Builders of assembly machines need a pneumatic mini slide: a guided table that pushes, inserts and positions small parts over a short, straight stroke. They buy it as a finished unit, bolt it into their own machines and feed it from their own valve. It is a mid-priced product. Price counts, but a stopped line costs the user more.

The slide cycles all shift with its axis horizontal, behind a machine guard. The user sets both end positions with hand tools from the rear. Wearing parts at the stops must be replaceable with the slide in place. The load may have no free play.

The maker is a mid-sized pneumatics firm with machining, grinding and assembly shops. Outside suppliers offer castings, forgings, profiles, sheet work, mouldings, heat treatment and coatings.

| Target | Value |
|---|---|
| Volume | 1,500 a year |
| Stroke | 80 mm, each end adjustable by at least 10 mm |
| Force at 6 bar, after friction | 530 N out, at least 400 N back |
| Payload and speed | 5 kg at 0.8 m/s, stopped at 6 bar without metal contact |
| Air pressure | up to 10 bar |
| Mounting face to load face | at most 70 mm |
| Length retracted, with air fittings | at most 230 mm |
| Width | at most 115 mm |
| Mass | at most 3.2 kg |
| Surroundings | 5 to 50 °C |
| Machine side | three M8 threads in line, 40 mm apart, with 12 mm centring sleeves; also M6 screws from the load side |
| Load side | M6 with 9 mm centring sleeves: 40 mm grid on top, 40 × 20 mm at the front |
| Air and sensing | G1/8 ports at the rear, 6 mm tube; 4 mm round proximity switches |

## Design

**530 N under a 70 mm ceiling**

I allow 10% for friction, so 530 N of useful push needs 589 N of air force. At 6 bar that is 589 / 0.6 = 982 mm² of piston. One piston would need a 35.4 mm bore. The usual seal sizes are 32 mm, which gives only 434 N after friction, and 40 mm. With 4.5 mm of metal on one side of the bore and 5.5 mm on the other, a 40 mm bore makes the body 50 mm thick. The 25 mm for guide and table brings that to 75 mm, which is too tall. Two 25 mm bores side by side have exactly the area I need in a 35 mm body, and the slide is 60 mm high. Their 10 mm rods leave 825 mm² for the return, which is 495 N, or 445 N after friction.

The bores lie 46 mm apart. The web between them takes the three M8 threads on the centre line. Holes of 11 mm through table and guide, and 17 mm into the body, let M6 screws in from the load side when the slide is retracted.

**A guide without play**

Plain bushes on the rods would be the cheapest guide, but they need running clearance and the load may have none. A bought 12 mm miniature rail on the centre line leaves no room for the 11 mm screw passages. Two such rails beside them would mean buying and aligning four carriages. For 80 mm of stroke I don't need recirculating balls, so I make a caged guide. A 21 mm wide centre rail sits on the housing, with an outer rail each side in the table and a row of 8 mm balls between.

The cage moves half as far as the table. The centre rail is 158 mm long and the outer rails 124 mm, and at full stroke they still overlap by 76.5 mm. A cage with eight balls at 9 mm pitch is 72.8 mm long and fits. A ninth ball would make it 81.8 mm, which doesn't. Small plates on the rail ends push a crept cage back at each full stroke.

Tracks are gothic arches of 4.3 mm radius, so the two rows together carry load up, down and sideways. Five set screws press one outer rail onto the balls until the play is gone, aiming at 0.006 mm of preload. From 20 to 50 °C the aluminium table spreads its rail screws 40 × 0.0000115 × 30 = 0.014 mm more than steel grows. A preload of 0.004 mm would take up only 2 × 0.004 × √2 = 0.011 mm on both rows and leave play; 0.006 mm takes up 0.017 mm. It loads each contact with 110 N. At 5 °C the table draws in by 0.007 mm and makes that about 185 N, which is little beside what a ball may carry. With a friction coefficient of about 0.004, the 32 contacts on the table's rails then drag with 32 × 185 × 0.004 = 24 N, against 14 N at 20 °C. The rails are 100Cr6, hardened right through and then ground, so no soft core lies under the balls.

With its centre at the yoke and the slide extended, the payload's weight puts only 49 N × 135 mm = 6.6 N·m on this guide. The stops load it more, because they have to sit beside the pistons: 41.5 mm off centre and 29.5 mm from the rods toward the load face. At 10 bar, 982 N makes 41 N·m sideways and 29 N·m in pitch. I estimate 530 N on the end ball then, and 1,300 N on a fully squeezed buffer, against 4,000 N allowed.

**Stopping 5 kg**

With about 1.3 kg of moving parts, 6.3 kg at 0.8 m/s carries 2.0 J. The air goes on pushing with 530 N over the braking distance. Cushions inside the bores would sit at fixed points and not follow the adjustment. Hydraulic absorbers would stop the load more gently, but each costs more than a moulded pad. I take a 12 mm long polyurethane pad of about 1,100 N/mm. Over 2.5 mm it takes 2,750 N and 3.4 J. The load is 2.0 + 0.53 × 2.5 = 3.3 J, so on paper it is just enough for a single stop at room temperature.

Each pad sits in a hardened cup. An M16 × 1 screw with a 12 mm nose meets it and has 12 mm of adjustment. Only an overload brings the screw's collar onto the cup's rim. A long hexagon sleeve jams the screw. Screw and sleeve both have sockets that open rearward, so both are set from behind.

One stop screw sits in the table and meets a cup in a housing lug. The other sits in a housing lug and meets a cup in the table. If the extension stop is backed out too far, the table lands on the cup at 83 mm. That is before the cages pinch at 83.7 mm, and the pistons are still 0.6 mm from their covers.

**Yoke and air**

A 12 mm yoke of 6061-T6 joins rods and table. At 10 bar the rods bend it with 982 N × 24.5 mm at the nearer row of table screws, about 12 MPa. Six M5 screws in two rows hold it to the table. Taken about the yoke's edge at the load face, the pair nearest the rods sees 0.9 kN each at 10 bar. I estimate 1.8 kN at the hardest stop, against 6 kN of preload. The rod screws have 0.5 mm of radial play in the yoke, so the rods find their own line.

Both ports are at the rear. The middle one feeds a cross drilling behind the pistons. The corner one feeds a 5 mm channel along the housing and a second cross drilling at the front. Pressed 6 mm balls close the three open ends. No hose moves with the table, and there is no wiring in the slide. The ring magnet on the nearer piston works the user's switches in two slots, whose leads stay still.

**Making 1,500 a year**

The housing is an extruded 6063-T6 profile that brings bores, air channel, switch slots and two ribs along. From solid, the channel alone would be a hole 32 diameters deep. The ribs are milled away except for one lug each. The table starts as a channel profile. Pistons, rods, covers, cups, stop screws and sleeves are turned from bar. Cages and buffers are moulded, and the end plates are stamped, as four go into each slide. Balls, seals, bushes, circlips, magnets, screws and the elbow flow controls are bought.

**Assembly and service**

The lugs stand in the way of the table's blocks, so the table can't slide on from either end. Once the air passages are plugged, pistons and covers go in and are leak tested, then the front lug's cup with its buffer, and the centre rail. The table comes down on 1 mm shims with its outer rails in place, one of them slack. The loaded cages slide in from the rear, the shims come out, the set screws take up the play and the slack rail is tightened. Yoke, stops and flow controls follow. With a stop screw and its sleeve out, the buffer can be changed through the thread: 13.55 mm over the barb passes an M16 × 1 hole. The old one is pulled with a wood screw driven into its face.

**Against the brief**

- Stroke and adjustment: met, 80 mm and 12 mm at each end, where 10 mm is asked.
- Force at 6 bar: 445 N back against 400 N, met by calculation. 530 N out leaves no margin and holds only if friction stays within 10%, or 59 N, of which the guide alone takes about 14 N, and 24 N at 5 °C; to be tested. If the seals take more than the rest, the bores must grow.
- 5 kg at 0.8 m/s: missed for all-shift running, where the buffers' life limits the arrival to 0.4 m/s. For a single stop the sum leaves 3%, less than the stiffness of such pads varies, so it isn't shown; to be tested. Toward 50 °C the pad softens by more than that. Each stop needs a hydraulic absorber rated for all-shift running in place of its pad and screw, as the 13 mm cup is too small for one; stroke and size have to be worked out, as each millimetre of braking adds 0.53 J, and it will cost more. The speed needs 0.79 l/s of compressed air through 4 mm passages; also to be tested.
- All-shift running: the guide's life isn't shown. It has to be worked out from the ball loads at the stops, and guide and seals need an endurance test.
- 10 bar: to be proof tested. The metal over the circlip grooves is only 1.3 mm thick.
- Height: met, 60 mm between the faces. As set, the corner elbow leans about 10 mm past the mounting plane behind the housing. Both elbows can be swivelled inboard.
- Length and width: met, 208.5 mm against 230 mm, and at most 105 mm over a sleeve's corners against 115 mm.
- Mass: 2.7 kg estimated; to be weighed.
- 5 to 50 °C: the pressed cups keep their grip, as at least 0.011 mm of interference loses only 16 × 0.000013 × 30 = 0.006 mm at 50 °C; seals to be tested.
- No free play: set at assembly, to be checked with an indicator. Not shown up to 50 °C: there the table opens by 0.014 mm and the preload on both rows takes up 2 × 0.006 × √2 = 0.017 mm, which leaves 0.003 mm for errors of the tracks and of the setting. Their tolerances have to be worked out, and the preload raised if they need more.
- Interfaces for machine, load, air and switches: met, with three M8 threads 40 mm apart in 12 mm seats, 11 mm passages for M6 screws, M6 in 9 mm seats on grids of 40 mm and 40 × 20 mm, G1/8 ports with 6 mm push-in elbows, and 4.4 mm switch slots.
- Setting from the rear: met, with 8 and 14 mm keys. Exchange at the stops: the buffers can be reached with the slide in place, but pulling one out past its barb is to be tested.
- Volume: the processes suit 1,500 a year. Price: not costed; to be worked out with the absorbers included.

Until the absorbers are in, three weak spots remain, all from the simple buffers. For all-shift running, and above 6 bar, the user must throttle the arrival to about 0.5 J, which is 0.4 m/s with 5 kg. Downward motion would add 0.15 J and use up the reserve. The end position also shifts by about 0.09 mm for each bar of supply pressure.

The model below still has the pads, which must give way to the absorbers before release.

design.py (build123d, millimetres) builds the pieces and their assembly, and ends with product, the parts list, where each made piece names the folder of its shop programs. Its other words: bodies: what moves as one, the first standing still; joins: how the copies of a body hold; joints: a tree, each at 0 in the pose drawn; after: joints that move first; flexible: thin and springy; stops: copies that meet at the end of a range; couples: gears, screws, belts and cables; cables: drawn only; order: each copy with the way it comes from, and how far; show: about six seconds of the product at work; stands: false if it is held, hung or bolted down; mounted: what a wall, door or bench holds; planet: wheels on a carrier; carries: the load of its use; yearly: how many are made in a year; spec: the ratings, loads, sizes and flows of such a product; drives: what moves each axis; tools: tool points with their payload; tolerances: datums, sizes and fits that matter, by piece. Part 1 of 2:

FILE: design.py
"""Twin-piston pneumatic mini slide, 25 mm bore, 80 mm stroke: retracted, base up, yoke toward -x."""
from math import cos, degrees, isclose, pi, radians, sin, sqrt, tan

from build123d import *


# Main sizes; x = 0 is the housing's front face, z = 0 the table's top
STROKE = 80
LENGTH, WIDTH, HEIGHT = 162, 104, 60
SIDE = WIDTH / 2
DECK_Z = 25  # the housing's face toward the table
EDGE = 0.5  # chamfer of long edges
LEAD = 0.3  # lead-in of seats
QUENCH_R = 0.5  # inside corners of hardened pieces
SEAL_LEAD, SEAL_RAMP = 0.6, 0.6 / tan(radians(30))  # 30 degree lead-in that a seal passes
PITCH = {3: 0.5, 4: 0.7, 5: 0.8, 6: 1, 8: 1.25}
TAP_DRILL = {3: 2.5, 4: 3.3, 5: 4.2, 6: 5, 8: 6.8}
CLEARANCE = {3: 3.4, 4: 4.5, 5: 5.5, 6: 7}
COUNTERBORE = {4: 8, 5: 9.5, 6: 14}
RUN_OUT = 3  # drilled beyond a blind thread or reamed hole

# Base: M8 threads with seats for 12 mm centring sleeves; all but the first seat are oblong
MOUNT_X = [29 + 40 * k for k in range(3)]
MOUNT_SEAT_D, MOUNT_SEAT_LONG, MOUNT_SEAT_DEEP = 12, 14, 2.6
ACCESS_D, ACCESS_DEEP = 11, 17  # for ISO 4762 M6 screws from the table's side

# Trough with two C-slots for 4 mm round proximity switches
TROUGH_Z, TROUGH_MOUTH, TROUGH_KNEE, TROUGH_KNEE_DEEP, TROUGH_DEEP = 44, 22, 16, 5, 6
SLOT_PITCH, SLOT_MOUTH, SLOT_D, SLOT_DEEP = 9, 3.2, 4.4, 9.6

# Cylinders, with DIN 472 grooves for a 30 mm bore
BORE, BORE_Y, BORE_Z = 25, 23, 43
BORES = [(-BORE_Y, BORE_Z), (BORE_Y, BORE_Z)]
ENTRY_D, ENTRY_DEEP = 27, 22  # centres a cover and keeps the cross drilling's edges off the piston seal
BORE_LEAD, BORE_RAMP = 0.9, 0.9 / tan(radians(30))  # from the entry into the honed bore
SEAT_D, SEAT_DEEP = 30, 7.5
CLIP_GROOVE_D, CLIP_GROOVE_W, CLIP_DEEP, CLIP_T = 31.4, 1.3, 3.5, 1.2

# Ports G1/8 to ISO 228, as (y, z)
EXTEND_PORT, RETRACT_PORT = (0, 39.5), (44.5, 50.5)
PORT_D, PORT_PITCH, PORT_DRILL, PORT_DEEP = 9.728, 0.907, 8.8, 8
CHANNEL_D = 5
CROSS_D, CROSS_DEEP = 5.8, 68.5
CROSSINGS = [(18, RETRACT_PORT[1]), (144, EXTEND_PORT[1])]  # (x, z) of the cross drillings
PLUG_D, PLUG_SEAT_D, PLUG_SEAT_DEEP, PLUG_SUNK = 6, 5.93, 4.5, 3.7

# Table and yoke
YOKE_GAP, YOKE_T, YOKE_H, YOKE_Z = 3, 12, 58, 0.5
TABLE_FRONT, TABLE_REAR, TABLE_H = -YOKE_GAP, LENGTH - YOKE_GAP, 24
YOKE_FRONT = TABLE_FRONT - YOKE_T
WAIST_Y, ROOF_T, FRONT_WALL, RECESS_R = 30, 3, 2.5, 3.5
PRELOAD_X, PRELOAD_Z, PRELOAD_L = [46, 71, 88, 125, 150], 21, 5
SIGHT_X, SIGHT_Z, SIGHT_D = 65, 22.5, 4.5
LOAD_SEAT_D, LOAD_SEAT_DEEP = 9, 2.1  # M6 load holes with seats for 9 mm centring sleeves
ROW_Y, GRID, GRID_X = 20, 40, 76  # rows and middle of the hole grid in the table's top
TABLE_LOAD_HOLES = [(GRID_X + k * GRID, y) for y in (-ROW_Y, ROW_Y) for k in (-1, 0, 1)]
OUTER_X = GRID_X + GRID / 2  # middle of the outer rails
OUTER_SCREW_X = [(k - 2.5) * GRID / 2 for k in range(6)]
TABLE_SCREWS = [(OUTER_X + x, y) for y in (-ROW_Y, ROW_Y) for x in OUTER_SCREW_X]
TABLE_SCREW_SUNK = 4.5
YOKE_LOAD_HOLES = [(k * GRID, z) for z in (25, 45) for k in (-1, 0, 1)]
YOKE_ROW_Z, YOKE_TIE_Z, YOKE_SCREW_SUNK, YOKE_THREAD, ROD_SCREW_SUNK = 7, 18.5, 6, 12, 8
# Two rows take the rods' moment: 1.8 kN a screw at the hardest stop, against 6 kN of preload
YOKE_SCREWS = [(y, YOKE_ROW_Z) for y in (-8, 8)] + [(y, z) for y in (-24, 24) for z in (YOKE_ROW_Z, YOKE_TIE_Z)]
HEAD_ROOM_D, HEAD_ROOM_DEEP = 7, 2  # in the yoke's back, for the end screws' heads while the buffer is squeezed
YOKE_DOWELS = [(y, YOKE_ROW_Z) for y in (-16, 16)]
DOWEL_D, DOWEL_L, DOWEL_IN, DOWEL_DRILL, DOWEL_TIGHT, DOWEL_SLIP = 4, 12, 6, 3.8, 3.98, 4.03  # ISO 2338 pins

# Ball guide with gothic arch tracks
# A stop lies beside the pistons' line: the end ball carries 530 N at 10 bar and 1,300 N on a fully squeezed buffer.
# It may carry 4,000 N (4,200 MPa), so the static safety is 3.
# The outer rails reach so far forward that a crept cage keeps its balls on them, however the stops are set.
RAIL_L, OUTER_L, RAIL_H, CENTRE_W, OUTER_W, RAIL_GAP = 158, 124, 12, 21, 10.5, 3
CENTRE_FRONT = 1.5
OUTER_FRONT, OUTER_REAR = OUTER_X - OUTER_L / 2, OUTER_X + OUTER_L / 2
BALL_D, BALL_PITCH, BALLS = 8, 9, 8
BALL_PRELOAD = 0.006  # by which the preload screws press the tracks onto the balls: 110 N a contact, and no play up to 50 C
TRACK_H = 6.5  # from a rail's seat to the balls' centres
BALL_Y, BALL_Z = (CENTRE_W + RAIL_GAP) / 2, DECK_Z - TRACK_H
ARCH_R = 4.3
ARCH_OFF = (ARCH_R - (BALL_D - BALL_PRELOAD) / 2) / sqrt(2)  # a flank's centre from the ball's, each way, for contact at 45 degrees
RELIEF_W, RELIEF_DEEP = 1.5, 2.9
OUTER_Y = BALL_Y + RAIL_GAP / 2  # an outer rail's track face
BED_Z, BED_Y, BED_SLACK = BALL_Z - TRACK_H, OUTER_Y + OUTER_W, 0.3  # the outer rails' beds in the table
CHANNEL_Y, BED_CORNER_D, BED_CORNER_PAST = 14, 8, 1  # the channel ahead of the beds; the relief beside the shoulder that a rail butts on
CENTRE_SCREW_X, CENTRE_DOWEL_X = [17, 49, 89, 129], [39, 139]
DOWEL_SLOT = 5  # the centre rail's rear dowel hole is oblong, as the rail grows in the quench
CENTRE_SINK_D, CENTRE_SCREW_SUNK, CENTRE_THREAD = 10, 5.5, 12
END_SCREW_OFF, END_SCREW_L, END_THREAD = 7.8, 5, 6  # from the ball line; length; depth in the centre rail
OUTER_END_THREAD, OUTER_END_DRILLED = 4.25, 5  # an outer rail's end holes stop short of its first M4 thread
CENTRE_END_Y = [way * (BALL_Y - END_SCREW_OFF) for way in (-1, 1)]
END_T, END_NOSE, END_TAIL, END_PLAY, END_R = 1.5, 8.3, 4, 0.2, 1
CAGE_L, CAGE_H, CAGE_T, CAGE_POCKET, CAGE_R, CAGE_DRAFT = 72.8, 11.4, 2.5, 8.2, 1, 0.6
CAGE_LIP_D, CAGE_LIP, CAGE_RAMP = 7.8, 0.15, 0.65
CAGE_X = (CENTRE_FRONT + OUTER_REAR) / 2
POCKET_X = [(k - (BALLS - 1) / 2) * BALL_PITCH for k in range(BALLS)]

# Stops: M16 x 1 screws whose noses meet buffers in hardened cups
STOP_Y, STOP_Z = 41.5, 13.5
STOP_D, STOP_PITCH, STOP_L, STOP_CHAMFER, STOP_ADJUST = 16, 1, 50, 0.8, 12
SOCKET_AF, SOCKET_DEEP, SOCKET_PILOT, SOCKET_PILOT_DEEP = 8.1, 9, 8.3, 33  # for an 8 mm key
SLEEVE_AF, SLEEVE_L, SLEEVE_THREAD, SLEEVE_FACE_D = 19, 50, 33, 18.8
SLEEVE_SOCKET_AF, SLEEVE_SOCKET_L, SLEEVE_PILOT = 14.1, 12, 14.5  # for a 14 mm key
SLEEVE_RELIEF_D, SLEEVE_RELIEF_W = 16.4, SLEEVE_L - SLEEVE_SOCKET_L - SLEEVE_THREAD  # tap and broach run out into it
CUP_FLANGE_D, CUP_FLANGE_T, CUP_POCKET_D = 19, 2.5, 13
CUP_SEAT_D, CUP_SHANK_D, CUP_L, CUP_POCKET_DEEP, CUP_NECK_D, CUP_NECK_W = 16, 16.03, 15.5, 13, 15.6, 1.1
CUP_GROOVE_D, CUP_GROOVE_W = 13.6, 1.5  # takes the buffer's barb
BUFFER_D, BUFFER_FACE_D, BUFFER_T, BUFFER_CORE_D, BUFFER_CORE_DEEP = 12.2, 11.8, 12, 5.5, 9
BARB_D, BARB_RAMP, BARB_H = 13.55, 0.9, 1.3
SQUEEZE = 2.5  # of a buffer, before the stop's collar meets the cup's rim
NOSE_D, NOSE_L = 12, CUP_POCKET_DEEP - BUFFER_T + SQUEEZE
COLLAR_D, COLLAR_L, RIM_BREAK = 14.75, 2, 0.1  # the collar lies under the thread's root, and bears on 29 mm2 of the rim
BUFFER_PROUD = CUP_FLANGE_T - CUP_POCKET_DEEP + BUFFER_T  # its face, from the wall that seats the cup
LUG_W, LUG_Z, LUG_R = 21, 3.5, 2
LUG_BEVEL = 1.5  # the front lug's inner edge clears the recess's corner
FRONT_LUG = (2.5, 15.5)  # on the housing, near side: holds a cup
STOP_BLOCK = (101, 118)  # on the table, near side: holds the extension stop
REAR_LUG = (102.5, 120)  # on the housing, far side: holds the retraction stop
CUP_BLOCK = (81, 96.5)  # on the table, far side: holds a cup

# Glands and caps
COVER_FLANGE_D, COVER_FLANGE_T, SPIGOT_D = SEAT_D - 0.4, SEAT_DEEP - CLIP_DEEP, ENTRY_D - 0.1  # the spigot alone centres a cover
ORING_BORE, ORING_CORD, ORING_AT, ORING_GROOVE_D, ORING_GROOVE_W = 23.5, 2, 6.5, 23.7, 2.65
GLAND_SPIGOT_END, GLAND_NOSE_D, GLAND_L = 13, 18, 26.5
GLAND_MOUTH_D, GLAND_LIP, GLAND_LAND_D = 13, 2.5, 10.5
ROD_SEAL_D, ROD_SEAL_W = 16, 5
BUSH_D, BUSH_TIGHT, BUSH_L = 12, 0.04, 15
CAP_L, CAP_HUB_D, CAP_HUB_L = 11.5, 10, 3

# Rods and pistons
RING_D, WASHER_D, WASHER_BORE, WASHER_T = 18, 12, 6.4, 1.6  # ISO 7093 and ISO 7089, M6
ROD_D, ROD_PLAY, ROD_L, ROD_THREAD, ROD_FLATS, ROD_FLATS_L = 10, 0.05, 115, 11, 8, 3
ROD_END_D, ROD_END_BREAK = 9.2, 0.1  # the end with the spanner flats passes inside the rod seal's lip
PILOT_D, PILOT_PLAY, PILOT_L, STUD_NECK_D, STUD_NECK_W, STUD_END = 8, 0.04, 6, 4.6, 2, 16
ROD_X = TABLE_FRONT + WASHER_T
KEEPER_D, KEEPER_BORE, KEEPER_T = 23, 8.3, 2  # the washer that keeps the magnet on
PISTON_X = ROD_X + ROD_L + KEEPER_T
PISTON_D, PISTON_L, PISTON_PILOT_DEEP, PISTON_THREAD = 24.6, 24, 5, 16
MAGNET_D, MAGNET_BORE, MAGNET_T = 23, 14, 4
MAGNET_SPIGOT_D, MAGNET_SPIGOT_L = 13.85, 4.2  # longer than the magnet, which so stays out of the clamp
BAND_AT, BAND_GROOVE_D, BAND_GROOVE_W, BAND_W = 7, 22, 4.15, 4
SEAL_AT, SEAL_GROOVE_D, SEAL_GROOVE_W = 16, 18, 2.65

# Elbow flow controls, from the port's face
VALVE_BODY_D, VALVE_BODY, VALVE_CORE_D, VALVE_WAY_D, VALVE_THREAD = 14.5, (1.4, 14.5), 10, 4, 6
VALVE_HEX_AF, VALVE_HEX_END, VALVE_BOSS_D, VALVE_BOSS_END = 11, 18.5, 7, 19.5
PORT_SEAL_CORD, PORT_RECESS_D, PORT_RECESS_DEEP = 1, 12.6, 0.75  # the O-ring's recess under the stem's flange
NEEDLE_D, NEEDLE_PITCH, KNOB_D, KNOB, KNURL_R = 4, 0.5, 7.5, (26.5, 31.5), 0.25
ELBOW_AT, ELBOW_D, ELBOW_L, TUBE_D = 8, 12.5, 18, 6
FERRULE_L, FERRULE_BORE, FERRULE_SHANK_D, FERRULE_SHANK_L = 1.5, 8, 10, 3
ELBOW_TURNS = (39, 138)  # from +y toward +z
VALVE_NUT_D, VALVE_NUT_T, VALVE_NUT_AT = 9, 3.3, (22, 20)

UP = (Align.CENTER, Align.CENTER, Align.MIN)
DOWN = (Align.CENTER, Align.CENTER, Align.MAX)


def facing(normal, points):
    """Places on a face, with z along its outward normal."""
    return Locations(*[Plane(origin=point, z_dir=normal).location for point in points])


def hole(d, depth, lead=0.0):
    """A hole into the face at each current place, with a lead-in chamfer."""
    Cylinder(d / 2, depth, align=DOWN, mode=Mode.SUBTRACT)
    if lead:
        Cone(d / 2, d / 2 + lead, lead, align=DOWN, mode=Mode.SUBTRACT)


def drilled(d, depth):
    """A blind hole that ends in the point of a 140 degree drill."""
    hole(d, depth)
    with Locations((0, 0, -depth)):
        Cone(0, d / 2, d / 2 / tan(radians(70)), align=DOWN, mode=Mode.SUBTRACT)


def tapped(size, depth):
    """A blind metric thread at each current place."""
    drilled(TAP_DRILL[size], depth + RUN_OUT)
    hole(size, depth)


def outline(plane, points):
    """A closed outline on a plane."""
    with BuildSketch(plane) as sketch:
        with BuildLine():
            Polyline(*points, close=True)
        make_face()
    return sketch.sketch


def turned(points):
    """The half section of a round piece, from (diameter, z) corners."""
    return outline(Plane.XZ, [(d / 2, z) for d, z in points])


def ring(inner, outer, start, width):
    """The half section of a plain ring or groove."""
    return turned([(inner, start), (outer, start), (outer, start + width), (inner, start + width)])


def hexagon(across_flats, z):
    with BuildSketch(Plane.XY.offset(z)) as sketch:
        RegularPolygon(across_flats / 2, 6, major_radius=False)
    return sketch.sketch


def track(x, face_y, inward):
    """A gothic arch ball track with its grinding relief, across a rail."""
    with BuildSketch(Plane.YZ.offset(x)) as arch:
        for side, mode in ((-1, Mode.ADD), (1, Mode.INTERSECT)):
            with Locations((face_y - inward * (RAIL_GAP / 2 + ARCH_OFF), TRACK_H + side * ARCH_OFF)):
                Circle(ARCH_R, mode=mode)
        with Locations((face_y, TRACK_H)):
            SlotOverall(2 * RELIEF_DEEP, RELIEF_W)
    return arch.sketch


def housing_section(stock=0.0, bore=BORE):
    """The extruded section in (y, z), with that much stock on base and deck."""
    with BuildSketch() as section:
        with Locations((0, LUG_Z)):
            Rectangle(WIDTH, HEIGHT + stock - LUG_Z, align=(Align.CENTER, Align.MIN))
        chamfer(section.vertices().group_by(Axis.Y)[0], EDGE)
        chamfer(section.vertices().group_by(Axis.Y)[-1], EDGE + stock)
        Rectangle(WIDTH - 2 * LUG_W, DECK_Z - stock, align=(Align.CENTER, Align.MIN), mode=Mode.SUBTRACT)
        half = [(0, TROUGH_MOUTH), (TROUGH_KNEE_DEEP, TROUGH_KNEE), (TROUGH_DEEP, SLOT_PITCH + SLOT_MOUTH)]
        trough = [(deep, -wide) for deep, wide in half] + half[::-1]
        Polygon(*[(deep - SIDE, TROUGH_Z + wide / 2) for deep, wide in trough], align=None, mode=Mode.SUBTRACT)
        with Locations((SLOT_DEEP - SIDE, TROUGH_Z)), GridLocations(0, SLOT_PITCH, 1, 2):
            Circle(SLOT_D / 2, mode=Mode.SUBTRACT)
            Rectangle(SLOT_DEEP, SLOT_MOUTH, align=(Align.MAX, Align.CENTER), mode=Mode.SUBTRACT)
        with Locations(RETRACT_PORT):
            Circle(CHANNEL_D / 2, mode=Mode.SUBTRACT)
        with Locations(*BORES):
            Circle(bore / 2, mode=Mode.SUBTRACT)
    return section.sketch


def make_housing():
    with BuildPart() as housing:
        extrude(Plane.YZ * housing_section(), LENGTH, dir=(1, 0, 0))
        # Each rib is cut away but for one lug
        for y, (start, end) in ((LUG_W - SIDE, FRONT_LUG), (SIDE, REAR_LUG)):
            with BuildSketch(Plane.XZ.offset(-y)):
                with Locations((start - LENGTH / 2, DECK_Z / 2), (end + LENGTH / 2, DECK_Z / 2)):
                    RectangleRounded(LENGTH, DECK_Z, LUG_R)
            extrude(amount=LUG_W, mode=Mode.SUBTRACT)
        bevel_x, bevel_y, bevel = FRONT_LUG[0] - LUG_R, LUG_W - SIDE, LUG_BEVEL + LUG_R
        extrude(outline(Plane.XY, [(bevel_x, bevel_y), (bevel_x, bevel_y - bevel), (bevel_x + bevel, bevel_y)]), DECK_Z, mode=Mode.SUBTRACT)
        with facing((1, 0, 0), [(FRONT_LUG[1], -STOP_Y, STOP_Z)]):
            hole(CUP_SEAT_D, FRONT_LUG[1] - FRONT_LUG[0])
        with facing((1, 0, 0), [(REAR_LUG[1], STOP_Y, STOP_Z)]):
            hole(STOP_D, REAR_LUG[1] - REAR_LUG[0])
        # Seats, entries and circlip grooves for glands and caps
        for x, way in ((0, -1), (LENGTH, 1)):
            with facing((way, 0, 0), [(x, y, z) for y, z in BORES]):
                hole(SEAT_D, SEAT_DEEP, LEAD)
                hole(ENTRY_D, ENTRY_DEEP)
                with Locations((0, 0, CLIP_GROOVE_W - CLIP_DEEP)):
                    hole(CLIP_GROOVE_D, CLIP_GROOVE_W)
                for deep, d, lead, ramp in ((SEAT_DEEP, ENTRY_D, SEAL_LEAD, SEAL_RAMP), (ENTRY_DEEP, BORE, BORE_LEAD, BORE_RAMP)):
                    with Locations((0, 0, -deep)):
                        Cone(d / 2 - lead, d / 2 + lead, 2 * ramp, align=DOWN, mode=Mode.SUBTRACT)
        # Ports, cross drillings and the seats of their plugs
        with facing((1, 0, 0), [(LENGTH, *EXTEND_PORT), (LENGTH, *RETRACT_PORT)]):
            hole(PORT_DRILL, PORT_DEEP + RUN_OUT)
            hole(PORT_D, PORT_DEEP)
        with facing((1, 0, 0), [(LENGTH, *EXTEND_PORT)]):
            hole(CHANNEL_D, LENGTH - CROSSINGS[1][0])
        with facing((0, 1, 0), [(x, SIDE, z) for x, z in CROSSINGS]):
            hole(CROSS_D, CROSS_DEEP)
            hole(PLUG_SEAT_D, PLUG_SEAT_DEEP, LEAD)
        with facing((-1, 0, 0), [(0, *RETRACT_PORT)]):
            hole(CROSS_D, PLUG_SEAT_DEEP + RUN_OUT)
            hole(PLUG_SEAT_D, PLUG_SEAT_DEEP, LEAD)
        # Mounting holes
        with Locations(*[(x, 0, HEIGHT) for x in MOUNT_X]):
            hole(8, HEIGHT - DECK_Z)
        with BuildSketch(Plane.XY.offset(HEIGHT)):
            with Locations((MOUNT_X[0], 0)):
                Circle(MOUNT_SEAT_D / 2)
            with Locations(*[(x, 0) for x in MOUNT_X[1:]]):
                SlotOverall(MOUNT_SEAT_LONG, MOUNT_SEAT_D)
        extrude(amount=-MOUNT_SEAT_DEEP, mode=Mode.SUBTRACT)
        base = housing.faces().sort_by(Axis.Z)[-1]
        chamfer([edge for wire in base.inner_wires() for edge in wire.edges()], LEAD)
        with facing((0, 0, -1), [(x, 0, DECK_Z) for x in MOUNT_X]):
            hole(ACCESS_D, ACCESS_DEEP)
        # Centre rail's screws and dowels
        with facing((0, 0, -1), [(x, 0, DECK_Z) for x in CENTRE_SCREW_X]):
            tapped(5, CENTRE_THREAD)
        with facing((0, 0, -1), [(x, 0, DECK_Z) for x in CENTRE_DOWEL_X]):
            drilled(DOWEL_DRILL, DOWEL_IN + 1)
            hole(DOWEL_TIGHT, DOWEL_IN, LEAD)
    return housing.part


def table_section(stock=0.0):
    """The extruded section in (y, z), with that much stock on top and channel."""
    with BuildSketch() as section:
        with Locations((0, TABLE_H)):
            Rectangle(WIDTH, TABLE_H + stock, align=(Align.CENTER, Align.MAX))
        chamfer(section.vertices().group_by(Axis.Y)[0], EDGE + stock)
        chamfer(section.vertices().group_by(Axis.Y)[-1], EDGE)
        with Locations((0, BED_Z + stock)):
            Rectangle(2 * (CHANNEL_Y - stock), TABLE_H, align=(Align.CENTER, Align.MIN), mode=Mode.SUBTRACT)
    return section.sketch


def make_table():
    with BuildPart() as table:
        extrude(Plane.YZ.offset(TABLE_FRONT) * table_section(), LENGTH, dir=(1, 0, 0))
        # Beds for the outer rails, each with a shoulder at its front and a lead-in along its wall
        with BuildSketch(Plane.XY.offset(BED_Z)):
            with Locations((OUTER_FRONT, BED_Y)):
                Rectangle(LENGTH, 2 * BED_Y + BED_SLACK, align=(Align.MIN, Align.MAX))
            with Locations((OUTER_FRONT, -BED_SLACK / 2)), GridLocations(0, 2 * BED_Y + BED_SLACK - BED_CORNER_D, 1, 2):
                SlotCenterToCenter(2 * BED_CORNER_PAST, BED_CORNER_D)
        extrude(amount=TABLE_H, mode=Mode.SUBTRACT)
        rim = table.faces().group_by(Axis.Z)[-1].edges().filter_by_position(Axis.Y, -WAIST_Y, WAIST_Y)
        chamfer(rim.filter_by_position(Axis.X, 0, OUTER_REAR), EDGE)
        # On each side a roofed recess, a block, and an open notch behind it
        recess_front = TABLE_FRONT + FRONT_WALL
        for way, (start, end) in ((-1, STOP_BLOCK), (1, CUP_BLOCK)):
            with BuildSketch(Plane.XY.offset(ROOF_T)):
                with Locations((recess_front, way * (WAIST_Y + SIDE / 2))):
                    RectangleRounded(start - recess_front, SIDE, RECESS_R, align=(Align.MIN, Align.CENTER))
            extrude(amount=TABLE_H, mode=Mode.SUBTRACT)
            with BuildSketch():
                with Locations((end, way * (WAIST_Y + SIDE / 2))):
                    Rectangle(LENGTH, SIDE, align=(Align.MIN, Align.CENTER))
            extrude(amount=TABLE_H, mode=Mode.SUBTRACT)
        with facing((1, 0, 0), [(STOP_BLOCK[1], -STOP_Y, STOP_Z)]):
            hole(STOP_D, STOP_BLOCK[1] - STOP_BLOCK[0] + RECESS_R)
        with facing((1, 0, 0), [(CUP_BLOCK[1], STOP_Y, STOP_Z)]):
            hole(CUP_SEAT_D, CUP_BLOCK[1] - CUP_BLOCK[0] + RECESS_R, LEAD)
        # Top: load holes, rail screws, access to the mounting screws
        with facing((0, 0, -1), [(x, y, 0) for x, y in TABLE_LOAD_HOLES]):
            hole(6, BED_Z)
            hole(LOAD_SEAT_D, LOAD_SEAT_DEEP, LEAD)
        with facing((0, 0, -1), [(x, y, 0) for x, y in TABLE_SCREWS]):
            hole(CLEARANCE[4], BED_Z)
            hole(COUNTERBORE[4], TABLE_SCREW_SUNK)
        with facing((0, 0, -1), [(x, 0, 0) for x in MOUNT_X]):
            hole(ACCESS_D, BED_Z, LEAD)
        # Front: the yoke's screws and dowels
        with facing((-1, 0, 0), [(TABLE_FRONT, y, z) for y, z in YOKE_SCREWS]):
            tapped(5, YOKE_THREAD)
        with facing((-1, 0, 0), [(TABLE_FRONT, y, z) for y, z in YOKE_DOWELS]):
            drilled(DOWEL_DRILL, DOWEL_IN + 1)
            hole(DOWEL_TIGHT, DOWEL_IN, LEAD)
        # Near wall: preload screws, and a sight hole onto the rail that they set
        with facing((0, -1, 0), [(x, -WAIST_Y, PRELOAD_Z) for x in PRELOAD_X]):
            hole(4, WAIST_Y - BED_Y)
        with facing((0, -1, 0), [(SIGHT_X, -WAIST_Y, SIGHT_Z)]):
            hole(SIGHT_D, WAIST_Y - BED_Y)
    return table.part


def make_yoke():
    """Its front face is x = 0."""
    with BuildPart() as yoke:
        with BuildSketch(Plane.YZ) as plate:
            with Locations((0, YOKE_Z + YOKE_H / 2)):
                Rectangle(WIDTH, YOKE_H)
            chamfer(plate.vertices(), EDGE)
        extrude(amount=YOKE_T)
        with facing((-1, 0, 0), [(0, y, z) for y, z in BORES]):
            hole(CLEARANCE[6], YOKE_T)
            hole(COUNTERBORE[6], ROD_SCREW_SUNK)
        with facing((-1, 0, 0), [(0, y, z) for y, z in YOKE_SCREWS]):
            hole(CLEARANCE[5], YOKE_T)
            hole(COUNTERBORE[5], YOKE_SCREW_SUNK)
        with facing((-1, 0, 0), [(0, y, z) for y, z in YOKE_LOAD_HOLES]):
            hole(6, YOKE_T)
            hole(LOAD_SEAT_D, LOAD_SEAT_DEEP, LEAD)
        with facing((1, 0, 0), [(YOKE_T, y, z) for y, z in YOKE_DOWELS]):
            hole(DOWEL_SLIP, YOKE_T, LEAD)
        with facing((1, 0, 0), [(YOKE_T, y, BALL_Z) for y in CENTRE_END_Y]):
            hole(HEAD_ROOM_D, HEAD_ROOM_DEEP)
    return yoke.part


def make_centre_rail():
    """Its seat is z = 0; x is the housing's."""
    with BuildPart() as rail:
        with Locations((CENTRE_FRONT, 0, 0)):
            Box(RAIL_L, CENTRE_W, RAIL_H, align=(Align.MIN, Align.CENTER, Align.MIN))
        for way in (-1, 1):
            extrude(track(CENTRE_FRONT, way * CENTRE_W / 2, -way), RAIL_L, dir=(1, 0, 0), mode=Mode.SUBTRACT)
        with Locations(*[(x, 0, RAIL_H) for x in MOUNT_X]):
            hole(ACCESS_D, RAIL_H)
        with Locations(*[(x, 0, RAIL_H) for x in CENTRE_SCREW_X]):
            hole(CLEARANCE[5], RAIL_H)
            hole(CENTRE_SINK_D, CENTRE_SCREW_SUNK)
        sinks = rail.edges().filter_by(GeomType.CIRCLE).filter_by(lambda edge: isclose(edge.radius, CENTRE_SINK_D / 2))
        fillet(sinks.group_by(Axis.Z)[0], QUENCH_R)
        with BuildSketch():
            with Locations((CENTRE_DOWEL_X[0], 0)):
                Circle(DOWEL_SLIP / 2)
            with Locations((CENTRE_DOWEL_X[1], 0)):
                SlotOverall(DOWEL_SLOT, DOWEL_SLIP)
        extrude(amount=RAIL_H, mode=Mode.SUBTRACT)
        mouths = rail.faces().sort_by(Axis.Z)[0].inner_wires().sort_by(SortBy.LENGTH)[:len(CENTRE_DOWEL_X)]
        chamfer(mouths.edges(), LEAD)
        with facing((-1, 0, 0), [(CENTRE_FRONT, y, TRACK_H) for y in CENTRE_END_Y]):
            tapped(3, END_THREAD)
    return rail.part


def make_outer_rail():
    """Its seat is z = 0 and its track face y = 0. Both ends are tapped, so that it serves either side."""
    with BuildPart() as rail:
        Box(OUTER_L, OUTER_W, RAIL_H, align=(Align.CENTER, Align.MIN, Align.MIN))
        chamfer(rail.edges().group_by(Axis.Z)[0].sort_by(Axis.Y)[-1], EDGE)
        extrude(track(-OUTER_L / 2, 0, 1), OUTER_L, dir=(1, 0, 0), mode=Mode.SUBTRACT)
        with Locations(*[(x, ROW_Y - OUTER_Y, RAIL_H) for x in OUTER_SCREW_X]):
            hole(4, RAIL_H)
        for way in (-1, 1):
            with facing((way, 0, 0), [(way * OUTER_L / 2, END_SCREW_OFF - RAIL_GAP / 2, TRACK_H)]):
                drilled(TAP_DRILL[3], OUTER_END_DRILLED)
                hole(3, OUTER_END_THREAD)
    return rail.part


def make_cage():
    """Each pocket has a lip on both faces: its ball snaps in and stays, and turns freely."""
    half = [(CAGE_LIP_D, 0), (CAGE_LIP_D, CAGE_LIP), (CAGE_POCKET, CAGE_LIP + CAGE_RAMP)]
    with BuildPart() as pocket:
        revolve(turned([(0, 0), *half, *[(d, CAGE_T - z) for d, z in reversed(half)], (0, CAGE_T)]), Axis.Z)
    with BuildPart() as cage:
        with BuildSketch():
            RectangleRounded(CAGE_L, CAGE_H, CAGE_R)
        extrude(amount=CAGE_T, taper=CAGE_DRAFT)
        with Locations(*[(x, 0) for x in POCKET_X]):
            add(pocket.part, mode=Mode.SUBTRACT)
    return cage.part


def make_end_piece():
    """Its nose (+x) reaches across the cage's way; its -y edge lies by the rail's seat, which keeps it from turning."""
    with BuildPart() as piece:
        with BuildSketch():
            with Locations((-END_TAIL, END_PLAY - TRACK_H)):
                RectangleRounded(END_TAIL + END_NOSE, RAIL_H - 2 * END_PLAY, END_R, align=Align.MIN)
            Circle(CLEARANCE[3] / 2, mode=Mode.SUBTRACT)
        extrude(amount=END_T)
    return piece.part


PILOT_END, ROD_TIP = ROD_L + PILOT_L, ROD_L + STUD_END
ROD_END = [(ROD_END_D - 2 * ROD_END_BREAK, 0), (ROD_END_D, ROD_END_BREAK), (ROD_END_D, ROD_FLATS_L)]
ROD_RAMP_END = ROD_FLATS_L + (ROD_D - ROD_PLAY - ROD_END_D) / 2 * SEAL_RAMP / SEAL_LEAD
ROD_STUD = [(PILOT_D - PILOT_PLAY, ROD_L), (PILOT_D - PILOT_PLAY, PILOT_END - LEAD), (PILOT_D - PILOT_PLAY - 2 * LEAD, PILOT_END),
            (6, PILOT_END), (6, ROD_TIP - (6 - STUD_NECK_D) / 2), (STUD_NECK_D, ROD_TIP)]


def make_rod():
    shank_d = ROD_D - ROD_PLAY
    with BuildPart() as rod:
        revolve(turned([(0, 0), *ROD_END, (shank_d, ROD_RAMP_END), (shank_d, ROD_L), *ROD_STUD, (0, ROD_TIP)]), Axis.Z)
        revolve(ring(STUD_NECK_D, ROD_D, PILOT_END, STUD_NECK_W), Axis.Z, mode=Mode.SUBTRACT)
        with facing((0, 0, -1), [(0, 0, 0)]):
            tapped(6, ROD_THREAD)
        with GridLocations(0, ROD_FLATS + ROD_D, 1, 2):
            Box(ROD_D, ROD_D, ROD_FLATS_L, align=UP, mode=Mode.SUBTRACT)
    return rod.part


PISTON_FRONT = [(MAGNET_SPIGOT_D - 2 * LEAD, 0), (MAGNET_SPIGOT_D, LEAD), (MAGNET_SPIGOT_D, MAGNET_SPIGOT_L),
                (PISTON_D - 2 * EDGE, MAGNET_SPIGOT_L), (PISTON_D, MAGNET_SPIGOT_L + EDGE)]


def make_piston():
    """Centred on the rod's pilot, and screwed on with 2 N m and threadlocker against the magnet washer."""
    with BuildPart() as piston:
        revolve(turned([(0, 0), *PISTON_FRONT, (PISTON_D, PISTON_L - SEAL_RAMP), (PISTON_D - 2 * SEAL_LEAD, PISTON_L), (0, PISTON_L)]), Axis.Z)
        revolve(ring(BAND_GROOVE_D, BORE, BAND_AT, BAND_GROOVE_W), Axis.Z, mode=Mode.SUBTRACT)
        revolve(ring(SEAL_GROOVE_D, BORE, SEAL_AT, SEAL_GROOVE_W), Axis.Z, mode=Mode.SUBTRACT)
        with facing((0, 0, -1), [(0, 0, 0)]):
            tapped(6, PISTON_THREAD)
            hole(PILOT_D, PISTON_PILOT_DEEP, LEAD)
    return piston.part


def make_magnet_washer():
    with BuildPart() as washer:
        with BuildSketch():
            Circle(KEEPER_D / 2)
            Circle(KEEPER_BORE / 2, mode=Mode.SUBTRACT)
        extrude(amount=KEEPER_T)
    return washer.part


def cover_rim(spigot_end):
    """Flange and spigot that gland and cap share, from the outer face inward."""
    return [(COVER_FLANGE_D - 2 * LEAD, 0), (COVER_FLANGE_D, LEAD), (COVER_FLANGE_D, COVER_FLANGE_T),
            (SPIGOT_D, COVER_FLANGE_T), (SPIGOT_D, spigot_end - SEAL_RAMP), (SPIGOT_D - 2 * SEAL_LEAD, spigot_end)]


GLAND_OUTSIDE = [*cover_rim(GLAND_SPIGOT_END), (GLAND_NOSE_D, GLAND_SPIGOT_END),
                 (GLAND_NOSE_D, GLAND_L - EDGE), (GLAND_NOSE_D - 2 * EDGE, GLAND_L)]


def make_gland():
    """Air reaches the front chamber round its nose."""
    with BuildPart() as gland:
        revolve(turned([(GLAND_LAND_D, 0), *GLAND_OUTSIDE, (GLAND_LAND_D, GLAND_L)]), Axis.Z)
        revolve(ring(ORING_GROOVE_D, ENTRY_D, ORING_AT, ORING_GROOVE_W), Axis.Z, mode=Mode.SUBTRACT)
        revolve(ring(ROD_D, ROD_SEAL_D, GLAND_LIP, ROD_SEAL_W), Axis.Z, mode=Mode.SUBTRACT)
        with facing((0, 0, -1), [(0, 0, 0)]):
            hole(GLAND_MOUTH_D, GLAND_LIP, LEAD)
        with Locations((0, 0, GLAND_L)):
            hole(BUSH_D, BUSH_L, EDGE)
    return gland.part


def make_rear_cap():
    with BuildPart() as cap:
        revolve(turned([(0, 0), *cover_rim(CAP_L), (0, CAP_L)]), Axis.Z)
        revolve(ring(ORING_GROOVE_D, ENTRY_D, ORING_AT, ORING_GROOVE_W), Axis.Z, mode=Mode.SUBTRACT)
        Cylinder(CAP_HUB_D / 2, CAP_HUB_L, align=DOWN)
        chamfer(cap.edges().sort_by(Axis.Z)[0], LEAD)
    return cap.part


STOP_END_D = STOP_D - 2 * STOP_CHAMFER
STOP_NOSE = [(NOSE_D - 2 * LEAD, 0), (NOSE_D, LEAD)]
STOP_COLLAR = [(COLLAR_D - 2 * RIM_BREAK, NOSE_L), (COLLAR_D, NOSE_L + RIM_BREAK), (COLLAR_D, NOSE_L + COLLAR_L)]
STOP_THREAD_AT = NOSE_L + COLLAR_L + (STOP_D - COLLAR_D) / 2


def make_stop_screw():
    """Its nose (z = 0) squeezes the buffer. Only an overload brings its hardened collar onto the cup's rim."""
    with BuildPart() as stop:
        revolve(turned([(0, 0), *STOP_NOSE, (NOSE_D, NOSE_L), *STOP_COLLAR, (STOP_D, STOP_THREAD_AT), (STOP_D, STOP_L - STOP_CHAMFER),
                        (STOP_END_D, STOP_L), (0, STOP_L)]), Axis.Z)
        nose = stop.edges().filter_by(GeomType.CIRCLE).filter_by(lambda edge: isclose(edge.radius, NOSE_D / 2))
        fillet(nose.sort_by(Axis.Z)[-1], QUENCH_R)
        with Locations((0, 0, STOP_L)):
            drilled(SOCKET_PILOT, SOCKET_PILOT_DEEP)
        extrude(hexagon(SOCKET_AF, STOP_L), -SOCKET_DEEP, mode=Mode.SUBTRACT)
    return stop.part


def make_lock_sleeve():
    """Jams on the holder at z = 0. The stop is set through it; a 14 mm key reaches its own socket from behind at any setting."""
    with BuildPart() as sleeve:
        extrude(hexagon(SLEEVE_AF, 0), SLEEVE_L)
        revolve(turned([(0, 0), (SLEEVE_FACE_D, 0), (SLEEVE_FACE_D + SLEEVE_L, SLEEVE_L / 2),
                        (SLEEVE_FACE_D, SLEEVE_L), (0, SLEEVE_L)]), Axis.Z, mode=Mode.INTERSECT)
        with Locations((0, 0, SLEEVE_L)):
            hole(SLEEVE_PILOT, SLEEVE_L, EDGE)
        extrude(hexagon(SLEEVE_SOCKET_AF, SLEEVE_L), -SLEEVE_SOCKET_L, mode=Mode.SUBTRACT)
        revolve(ring(0, SLEEVE_RELIEF_D, SLEEVE_THREAD, SLEEVE_RELIEF_W), Axis.Z, mode=Mode.SUBTRACT)
        with facing((0, 0, -1), [(0, 0, 0)]):
            hole(STOP_D, SLEEVE_THREAD)
    return sleeve.part


def make_stop_cup():
    """Its rim is z = 0."""
    with BuildPart() as cup:
        revolve(turned([(0, 0), (CUP_FLANGE_D - 2 * LEAD, 0), (CUP_FLANGE_D, LEAD), (CUP_FLANGE_D, CUP_FLANGE_T),
                        (CUP_SHANK_D, CUP_FLANGE_T), (CUP_SHANK_D, CUP_L - SEAL_RAMP),
                        (CUP_SHANK_D - 2 * SEAL_LEAD, CUP_L), (0, CUP_L)]), Axis.Z)
        revolve(ring(CUP_NECK_D, CUP_FLANGE_D, CUP_FLANGE_T, CUP_NECK_W), Axis.Z, mode=Mode.SUBTRACT)
        with facing((0, 0, -1), [(0, 0, 0)]):
            hole(CUP_POCKET_D, CUP_POCKET_DEEP, RIM_BREAK)
        revolve(ring(0, CUP_GROOVE_D, CUP_POCKET_DEEP - CUP_GROOVE_W, CUP_GROOVE_W), Axis.Z, mode=Mode.SUBTRACT)
    return cup.part


def make_buffer():
    """Polyurethane of 64 Shore D, secant modulus 135 MPa: 1,100 N a millimetre, so 2.75 kN and 3.4 J at its full squeeze of 21%.

    It bulges into its core and the gap round it; the barb on its foot (z = 0) keeps it in.
    """
    with BuildPart() as buffer:
        revolve(turned([(0, 0), (BUFFER_D, 0), (BARB_D, BARB_RAMP), (BARB_D, BARB_H), (BUFFER_D, BARB_H),
                        (BUFFER_FACE_D, BUFFER_T), (0, BUFFER_T)]), Axis.Z)
        with BuildSketch():
            Circle(BUFFER_CORE_D / 2)
        extrude(amount=BUFFER_CORE_DEEP, taper=1, mode=Mode.SUBTRACT)
    return buffer.part


# Bought parts, to their standard or usual sizes; seals are drawn free, before they are squeezed

def make_cap_screw(size, length):
    head_d, key = {4: (7, 3), 5: (8.5, 4), 6: (10, 5)}[size]
    with BuildPart() as screw:
        Cylinder(head_d / 2, size, align=UP)
        Cylinder(size / 2, length, align=DOWN)
        rims = screw.edges().filter_by(GeomType.CIRCLE).sort_by(Axis.Z)
        chamfer([rims[0], rims[-1]], size / 10)
        extrude(hexagon(key, size), -0.55 * size, mode=Mode.SUBTRACT)
    return screw.part


def make_end_screw():
    with BuildPart() as screw:
        revolve(turned([(0, -END_SCREW_L), (2.3, -END_SCREW_L), (3, 0.4 - END_SCREW_L), (3, 0),
                        (5.7, 0), (5.7, 0.25), (5.2, 0.66), (2.6, 1.65), (0, 1.65)]), Axis.Z)
        extrude(hexagon(2, 1.65), -1.1, mode=Mode.SUBTRACT)
    return screw.part


def make_preload_screw():
    with BuildPart() as screw:
        Cylinder(4 / 2, PRELOAD_L, align=DOWN)
        chamfer(screw.edges().sort_by(Axis.Z)[0], 0.45)
        extrude(hexagon(2, 0), -2.3, mode=Mode.SUBTRACT)
    return screw.part


def make_dowel():
    with BuildPart() as dowel:
        Cylinder(DOWEL_D / 2, DOWEL_L, align=UP)
        chamfer(dowel.edges().filter_by(GeomType.CIRCLE), DOWEL_D / 10)
    return dowel.part


def make_ball(d):
    with BuildPart() as ball:
        Sphere(d / 2)
    return ball.part


def make_plain_ring(inner, outer, width):
    with BuildPart() as part:
        revolve(ring(inner, outer, 0, width), Axis.Z)
    return part.part


def make_o_ring(bore, cord):
    with BuildPart() as o_ring:
        Torus((bore + cord) / 2, cord / 2)
    return o_ring.part


def make_piston_seal():
    inner, outer, width, waist, waist_r = SEAL_GROOVE_D - 0.4, BORE + 0.8, 2.3, 1.4, 0.9
    with BuildPart() as seal:
        with BuildSketch(Plane.XZ):
            with Locations(((inner + outer) / 4, 0)):
                SlotOverall((outer - inner) / 2, width)
                with GridLocations(0, waist + 2 * waist_r, 1, 2):
                    Circle(waist_r, mode=Mode.SUBTRACT)
        revolve(axis=Axis.Z)
    return seal.part


def make_rod_seal():
    """A U-cup, open toward the pressure (+z), with a wiper lip at its back."""
    lip, heel = ROD_SEAL_W - 0.5, 2
    with BuildPart() as seal:
        revolve(turned([(ROD_D - 0.2, -1.2), (ROD_D + 1.2, -1.2), (ROD_D + 2.6, 0), (ROD_SEAL_D, 0), (ROD_SEAL_D, heel),
                        (ROD_SEAL_D + 0.5, lip), (ROD_SEAL_D - 1.5, lip), ((ROD_D + ROD_SEAL_D) / 2, heel),
                        (ROD_D + 1.5, lip), (ROD_D - 0.5, lip), (ROD_D, heel), (ROD_D + 0.6, 0)]), Axis.Z)
    return seal.part


def make_wear_band():
    with BuildPart() as band:
        revolve(ring(BAND_GROOVE_D, BORE - 0.08, 0, BAND_W), Axis.Z, revolution_arc=355)
    return band.part


def make_circlip():
    back, offset, gap, lug_d, eye_d, lug_r, lug_angle = 3, 0.6, 8.6, 4.8, 2, 12.6, 27
    with BuildPart() as clip:
        with BuildSketch():
            Circle(CLIP_GROOVE_D / 2)
            with Locations((offset, 0)):
                Circle(CLIP_GROOVE_D / 2 - back + offset, mode=Mode.SUBTRACT)
            Rectangle(CLIP_GROOVE_D, gap, align=(Align.MIN, Align.CENTER), mode=Mode.SUBTRACT)
            with PolarLocations(lug_r, 2, -lug_angle, 4 * lug_angle):
                Circle(lug_d / 2)
                Circle(eye_d / 2, mode=Mode.SUBTRACT)
        extrude(amount=CLIP_T)
    return clip.part


BRANCH = Plane(origin=(0, 0, ELBOW_AT), z_dir=(0, 1, 0))  # the axis of a flow control's push-in branch


def make_valve_stem():
    """The flow control's hollow bolt; its flange seats on the housing round a captive O-ring. Throttle and check valve are left undrawn."""
    low, high = VALVE_BODY
    with BuildPart() as stem:
        extrude(hexagon(VALVE_HEX_AF, high), VALVE_HEX_END - high)
        with Locations((0, 0, high)):
            Cone(VALVE_HEX_AF, VALVE_HEX_AF / 2 - LEAD, VALVE_HEX_END - high, align=UP, mode=Mode.INTERSECT)
        Cylinder(VALVE_CORE_D / 2, high, align=UP)
        Cylinder(VALVE_BOSS_D / 2, VALVE_BOSS_END, align=UP)
        chamfer(stem.edges().sort_by(Axis.Z)[-1], LEAD)
        Cylinder(VALVE_BODY_D / 2 - EDGE, low, align=UP)
        revolve(ring(VALVE_CORE_D, PORT_RECESS_D, 0, PORT_RECESS_DEEP), Axis.Z, mode=Mode.SUBTRACT)
        Cylinder(PORT_D / 2, VALVE_THREAD, align=DOWN)
        with facing((0, 0, -1), [(0, 0, -VALVE_THREAD)]):
            hole(CHANNEL_D, VALVE_THREAD + ELBOW_AT + VALVE_WAY_D)
        with Locations(BRANCH.offset(VALVE_CORE_D)):
            hole(VALVE_WAY_D, VALVE_CORE_D)
        with Locations((0, 0, VALVE_BOSS_END)):
            hole(NEEDLE_D, VALVE_BOSS_END - high + 1)
    return stem.part


def make_valve_elbow():
    low, high = VALVE_BODY
    neck_d, neck_l = 10, 8
    with BuildPart() as elbow:
        with Locations((0, 0, low)):
            Cylinder(VALVE_BODY_D / 2, high - low, align=UP)
        fillet(elbow.edges().filter_by(GeomType.CIRCLE), 1)
        with Locations(BRANCH):
            Cylinder(neck_d / 2, neck_l, align=UP)
        with Locations(BRANCH.offset(neck_l)):
            Cone(neck_d / 2, ELBOW_D / 2, 1, align=UP)
        with Locations(BRANCH.offset(ELBOW_L)):
            Cylinder(ELBOW_D / 2, ELBOW_L - neck_l - 1, align=DOWN)
            hole(FERRULE_SHANK_D, 2 * FERRULE_SHANK_L)
            hole(TUBE_D, ELBOW_L - neck_l)
            hole(VALVE_WAY_D, ELBOW_L)
        Cylinder(VALVE_CORE_D / 2, high, align=UP, mode=Mode.SUBTRACT)
    return elbow.part


def make_valve_ferrule():
    with BuildPart() as ferrule:
        revolve(ring(FERRULE_BORE, ELBOW_D, 0, FERRULE_L), Axis.Z)
        revolve(ring(FERRULE_BORE, FERRULE_SHANK_D + 0.06, -FERRULE_SHANK_L, FERRULE_SHANK_L), Axis.Z)
    return ferrule.part


def make_valve_collar():
    """The release collar of the push-in fitting for 6 mm tube."""
    neck_l, flange_t = 2.5, 1.8
    with BuildPart() as collar:
        with Locations((0, 0, neck_l)):
            Cylinder(ELBOW_D / 2, flange_t, align=UP)
        fillet(collar.edges().filter_by(GeomType.CIRCLE), EDGE)
        with Locations((0, 0, -FERRULE_SHANK_L)):
            Cylinder(FERRULE_BORE / 2, FERRULE_SHANK_L + neck_l, align=UP)
            Cone(FERRULE_BORE / 2 - LEAD, FERRULE_BORE / 2 + EDGE, 2, align=DOWN)
        with Locations((0, 0, neck_l + flange_t)):
            hole(TUBE_D, ELBOW_L, LEAD)
    return collar.part


def make_valve_needle():
    with BuildPart() as needle:
        with Locations((0, 0, KNOB[0])):
            Cylinder(KNOB_D / 2, KNOB[1] - KNOB[0], align=UP)
            chamfer(needle.edges().filter_by(GeomType.CIRCLE), EDGE)
            with PolarLocations(KNOB_D / 2, 18, 10):
                Cylinder(KNURL_R, KNOB[1] - KNOB[0], align=UP, mode=Mode.SUBTRACT)
            Cylinder(NEEDLE_D / 2, KNOB[0] - VALVE_BODY[1], align=DOWN)
        with Locations((0, 0, KNOB[1])):
            Box(KNOB_D, 1, 1.2, align=DOWN, mode=Mode.SUBTRACT)
    return needle.part


def make_valve_nut():
    """The needle's knurled lock nut."""
    with BuildPart() as nut:
        Cylinder(VALVE_NUT_D / 2, VALVE_NUT_T, align=UP)
        chamfer(nut.edges().filter_by(GeomType.CIRCLE), EDGE)
        with PolarLocations(VALVE_NUT_D / 2, 20, 9):
            Cylinder(KNURL_R, VALVE_NUT_T, align=UP, mode=Mode.SUBTRACT)
        Cylinder(NEEDLE_D / 2, VALVE_NUT_T, align=UP, mode=Mode.SUBTRACT)
    return nut.part


def rearward(x, y, z):
    """Lays a piece's z along +x."""
    return Location((x, y, z), (0, 90, 0))


def forward(x, y, z):
    """Lays a piece's z along -x."""
    return Location((x, y, z), (0, -90, 0))


def in_bores(x, lay=rearward):
    return [lay(x, y, z) for y, z in BORES]


def end_place(x, y, nose, seat):
    """An end piece whose middle plane is at x, its nose along y, its seated edge along z."""
    return Plane(origin=(x, y, BALL_Z), x_dir=(0, nose, 0), z_dir=(-nose * seat, 0, 0)).offset(-END_T / 2).location

SIDES = (-1, 1)
EXTEND_STOP_X = FRONT_LUG[1] + BUFFER_PROUD + STROKE
RETRACT_STOP_X = CUP_BLOCK[1] + BUFFER_PROUD
PORTS = (EXTEND_PORT, RETRACT_PORT)
VALVES = [rearward(LENGTH, *port) * Rot(0, 0, turn) for port, turn in zip(PORTS, ELBOW_TURNS)]

if __name__ == "__main__":
    outer_rail, cage, end_piece = make_outer_rail(), make_cage(), make_end_piece()
    rod, piston, magnet_washer, gland, rear_cap = make_rod(), make_piston(), make_magnet_washer(), make_gland(), make_rear_cap()
    stop_screw, lock_sleeve, stop_cup, buffer = make_stop_screw(), make_lock_sleeve(), make_stop_cup(), make_buffer()
    ball, plug, dowel, end_screw, preload_screw = make_ball(BALL_D), make_ball(PLUG_D), make_dowel(), make_end_screw(), make_preload_screw()
    m4_screw, m5_screw, m6_screw = make_cap_screw(4, 16), make_cap_screw(5, 16), make_cap_screw(6, 16)
    o_ring, circlip = make_o_ring(ORING_BORE, ORING_CORD), make_circlip()
    piston_seal, rod_seal, wear_band = make_piston_seal(), make_rod_seal(), make_wear_band()
    magnet, bush = make_plain_ring(MAGNET_BORE, MAGNET_D, MAGNET_T), make_plain_ring(ROD_D, BUSH_D + BUSH_TIGHT, BUSH_L)
    rod_ring, rod_washer = make_plain_ring(WASHER_BORE, RING_D, WASHER_T), make_plain_ring(WASHER_BORE, WASHER_D, WASHER_T)
    stem, elbow, collar, needle, valve_nut = make_valve_stem(), make_valve_elbow(), make_valve_collar(), make_valve_needle(), make_valve_nut()
    ferrule, port_seal = make_valve_ferrule(), make_o_ring(VALVE_CORE_D, PORT_SEAL_CORD)
    mouths = [valve * BRANCH.offset(ELBOW_L).location for valve in VALVES]
    assembly = Compound(children=[
        Location() * make_housing(),  # Housing-1
        Location() * make_table(),  # Table-1
        Location((YOKE_FRONT, 0, 0)) * make_yoke(),  # Yoke-1
        Location((0, 0, DECK_Z), (180, 0, 0)) * make_centre_rail(),  # Centre rail-1
        Location((OUTER_X, -OUTER_Y, BED_Z), (0, 0, 180)) * outer_rail,  # Outer rail-1
        Location((OUTER_X, OUTER_Y, BED_Z)) * outer_rail,  # Outer rail-2
        *[Location((CAGE_X, s * BALL_Y + CAGE_T / 2, BALL_Z), (90, 0, 0)) * cage for s in SIDES],  # Cage
        *[Location((CAGE_X + x, s * BALL_Y, BALL_Z)) * ball for s in SIDES for x in POCKET_X],  # Ball
        *[end_place(CENTRE_FRONT - END_T / 2, y, s, 1) * end_piece for s, y in zip(SIDES, CENTRE_END_Y)],  # End piece
        *[end_place(OUTER_REAR + END_T / 2, s * (BALL_Y + END_SCREW_OFF), -s, -1) * end_piece for s in SIDES],  # End piece
        *[forward(CENTRE_FRONT - END_T, y, BALL_Z) * end_screw for y in CENTRE_END_Y],  # End screw
        *[rearward(OUTER_REAR + END_T, s * (BALL_Y + END_SCREW_OFF), BALL_Z) * end_screw for s in SIDES],  # End screw
        *[Location((x, 0, DECK_Z - RAIL_H + CENTRE_SCREW_SUNK), (180, 0, 0)) * m5_screw for x in CENTRE_SCREW_X],  # Rail screw
        *[Location((x, y, TABLE_SCREW_SUNK), (180, 0, 0)) * m4_screw for x, y in TABLE_SCREWS],  # Table screw
        *[Location((x, -BED_Y - PRELOAD_L, PRELOAD_Z), (90, 0, 0)) * preload_screw for x in PRELOAD_X],  # Preload screw
        *[Location((x, 0, DECK_Z + DOWEL_IN - DOWEL_L)) * dowel for x in CENTRE_DOWEL_X],  # Dowel
        *[forward(TABLE_FRONT + DOWEL_IN, y, z) * dowel for y, z in YOKE_DOWELS],  # Dowel
        *[forward(YOKE_FRONT + YOKE_SCREW_SUNK, y, z) * m5_screw for y, z in YOKE_SCREWS],  # Yoke screw
        *[place * m6_screw for place in in_bores(YOKE_FRONT + ROD_SCREW_SUNK - WASHER_T, forward)],  # Rod screw
        *[place * rod_washer for place in in_bores(YOKE_FRONT + ROD_SCREW_SUNK, forward)],  # Rod washer
        *[place * rod_ring for place in in_bores(TABLE_FRONT)],  # Rod ring
        *[place * rod for place in in_bores(ROD_X)],  # Rod
        *[place * magnet_washer for place in in_bores(ROD_X + ROD_L)],  # Magnet washer
        *[place * magnet for place in in_bores(PISTON_X + MAGNET_SPIGOT_L - MAGNET_T)],  # Magnet
        *[place * piston for place in in_bores(PISTON_X)],  # Piston
        *[place * wear_band for place in in_bores(PISTON_X + BAND_AT + (BAND_GROOVE_W - BAND_W) / 2)],  # Wear band
        *[place * piston_seal for place in in_bores(PISTON_X + SEAL_AT + SEAL_GROOVE_W / 2)],  # Piston seal
        *[place * gland for place in in_bores(CLIP_DEEP)],  # Gland
        *[place * bush for place in in_bores(CLIP_DEEP + GLAND_L - BUSH_L)],  # Rod bush
        *[place * rod_seal for place in in_bores(CLIP_DEEP + GLAND_LIP)],  # Rod seal
        *[place * rear_cap for place in in_bores(LENGTH - CLIP_DEEP, forward)],  # Rear cap
        *[place * o_ring for place in in_bores(CLIP_DEEP + ORING_AT + ORING_GROOVE_W / 2)],  # O-ring
        *[place * o_ring for place in in_bores(LENGTH - CLIP_DEEP - ORING_AT - ORING_GROOVE_W / 2)],  # O-ring
        *[place * circlip for place in in_bores(CLIP_DEEP - CLIP_T) + in_bores(LENGTH - CLIP_DEEP)],  # Circlip
        *[Location((x, SIDE - PLUG_SUNK, z)) * plug for x, z in CROSSINGS],  # Passage plug
        Location((PLUG_SUNK, *RETRACT_PORT)) * plug,  # Passage plug-3
        rearward(EXTEND_STOP_X, -STOP_Y, STOP_Z) * stop_screw,  # Stop screw-1
        rearward(RETRACT_STOP_X, STOP_Y, STOP_Z) * stop_screw,  # Stop screw-2
        rearward(STOP_BLOCK[1], -STOP_Y, STOP_Z) * lock_sleeve,  # Lock sleeve-1
        rearward(REAR_LUG[1], STOP_Y, STOP_Z) * lock_sleeve,  # Lock sleeve-2
        forward(FRONT_LUG[1] + CUP_FLANGE_T, -STOP_Y, STOP_Z) * stop_cup,  # Stop cup-1
        forward(CUP_BLOCK[1] + CUP_FLANGE_T, STOP_Y, STOP_Z) * stop_cup,  # Stop cup-2
        rearward(FRONT_LUG[1] + BUFFER_PROUD - BUFFER_T, -STOP_Y, STOP_Z) * buffer,  # Buffer-1
        rearward(CUP_BLOCK[1] + BUFFER_PROUD - BUFFER_T, STOP_Y, STOP_Z) * buffer,  # Buffer-2
        *[place * Pos(0, 0, PORT_RECESS_DEEP / 2) * port_seal for place in VALVES],  # Port seal
        *[place * stem for place in VALVES],  # Valve stem
        *[place * elbow for place in VALVES],  # Valve elbow
        *[place * ferrule for place in mouths],  # Valve ferrule
        *[place * collar for place in mouths],  # Valve collar
        *[place * needle for place in VALVES],  # Valve needle
        *[place * Pos(0, 0, z) * valve_nut for place, z in zip(VALVES, VALVE_NUT_AT)],  # Valve nut
    ])


def copies(name, first, last):
    return [f"{name}-{k}" for k in range(first, last + 1)]


def pairs(*names):
    return [copy for name in names for copy in copies(name, 1, 2)]


def thread(male, d, pitch, start, end):
    return {"male": male, "d": d, "pitch": pitch, "from": start, "to": end}


def put(what, way, travel):
    return {"put": what if isinstance(what, list) else [what], "from": way, "travel": travel}


FRONT, REAR, NEAR, FAR, TABLE_SIDE, BASE_SIDE = [-1, 0, 0], [1, 0, 0], [0, -1, 0], [0, 1, 0], [0, 0, -1], [0, 0, 1]
TABLE_SCREW_COPIES, YOKE_SCREW_COPIES = copies("Table screw", 1, len(TABLE_SCREWS)), copies("Yoke screw", 1, len(YOKE_SCREWS))
VALVE_PARTS = ("Valve stem", "Valve elbow", "Valve ferrule", "Valve collar", "Valve needle", "Valve nut")
FLOW_CONTROL = "one-way flow control valve, elbow, G1/8 to 6 mm push-in, meter-out, 10 bar"
RATED_BAR, MOST_BAR, PAYLOAD_KG = 6, 10, 5
PUSH_PER_BAR, PULL_PER_BAR = (2 * pi / 4 * (BORE ** 2 - rod_d ** 2) / 10 for rod_d in (0, ROD_D))  # newtons
SEAL_LOSS = 0.1  # with the guide's drag
BUFFER_RATE = 1100  # newtons a millimetre
ADJUST_TURN = 360 * STOP_ADJUST / STOP_PITCH
BALL_SPIN = degrees(sqrt(2) / BALL_D)  # a millimetre of stroke, rolling on the flanks of the arches
BALL_ROWS = [(row * BALLS + n, row + 1, s, x) for row, s in enumerate(SIDES) for n, x in enumerate(POCKET_X, 1)]


def cylinder_steps(k):
    """Builds up piston, gland and cap, and closes one bore with them."""
    return [
        {"group": f"piston {k}", "steps": [
            {"put": [f"Piston-{k}"]}, put(f"Magnet-{k}", FRONT, 10), put(f"Magnet washer-{k}", FRONT, 10),
            put(f"Rod-{k}", FRONT, 20), put(f"Wear band-{k}", REAR, 25), put(f"Piston seal-{k}", REAR, 15)]},
        put(f"@piston {k}", REAR, LENGTH + 5),
        {"group": f"gland {k}", "steps": [
            {"put": [f"Gland-{k}"]}, put(f"Rod bush-{k}", REAR, 20), put(f"Rod seal-{k}", FRONT, 10), put(f"O-ring-{k}", REAR, 25)]},
        put(f"@gland {k}", FRONT, 35), put(f"Circlip-{k}", FRONT, 10),
        {"group": f"cap {k}", "steps": [{"put": [f"Rear cap-{k}"]}, put(f"O-ring-{k + 2}", FRONT, 10)]},
        put(f"@cap {k}", REAR, 20), put(f"Circlip-{k + 2}", REAR, 10)]


def cage_steps(k):
    """Snaps one row of balls into its cage, and slides that into its tracks from behind."""
    return [{"group": f"ball row {k}", "steps": [{"put": [f"Cage-{k}"]}, put(copies("Ball", (k - 1) * BALLS + 1, k * BALLS), NEAR, BALL_D)]},
            put(f"@ball row {k}", REAR, OUTER_L + 5)]
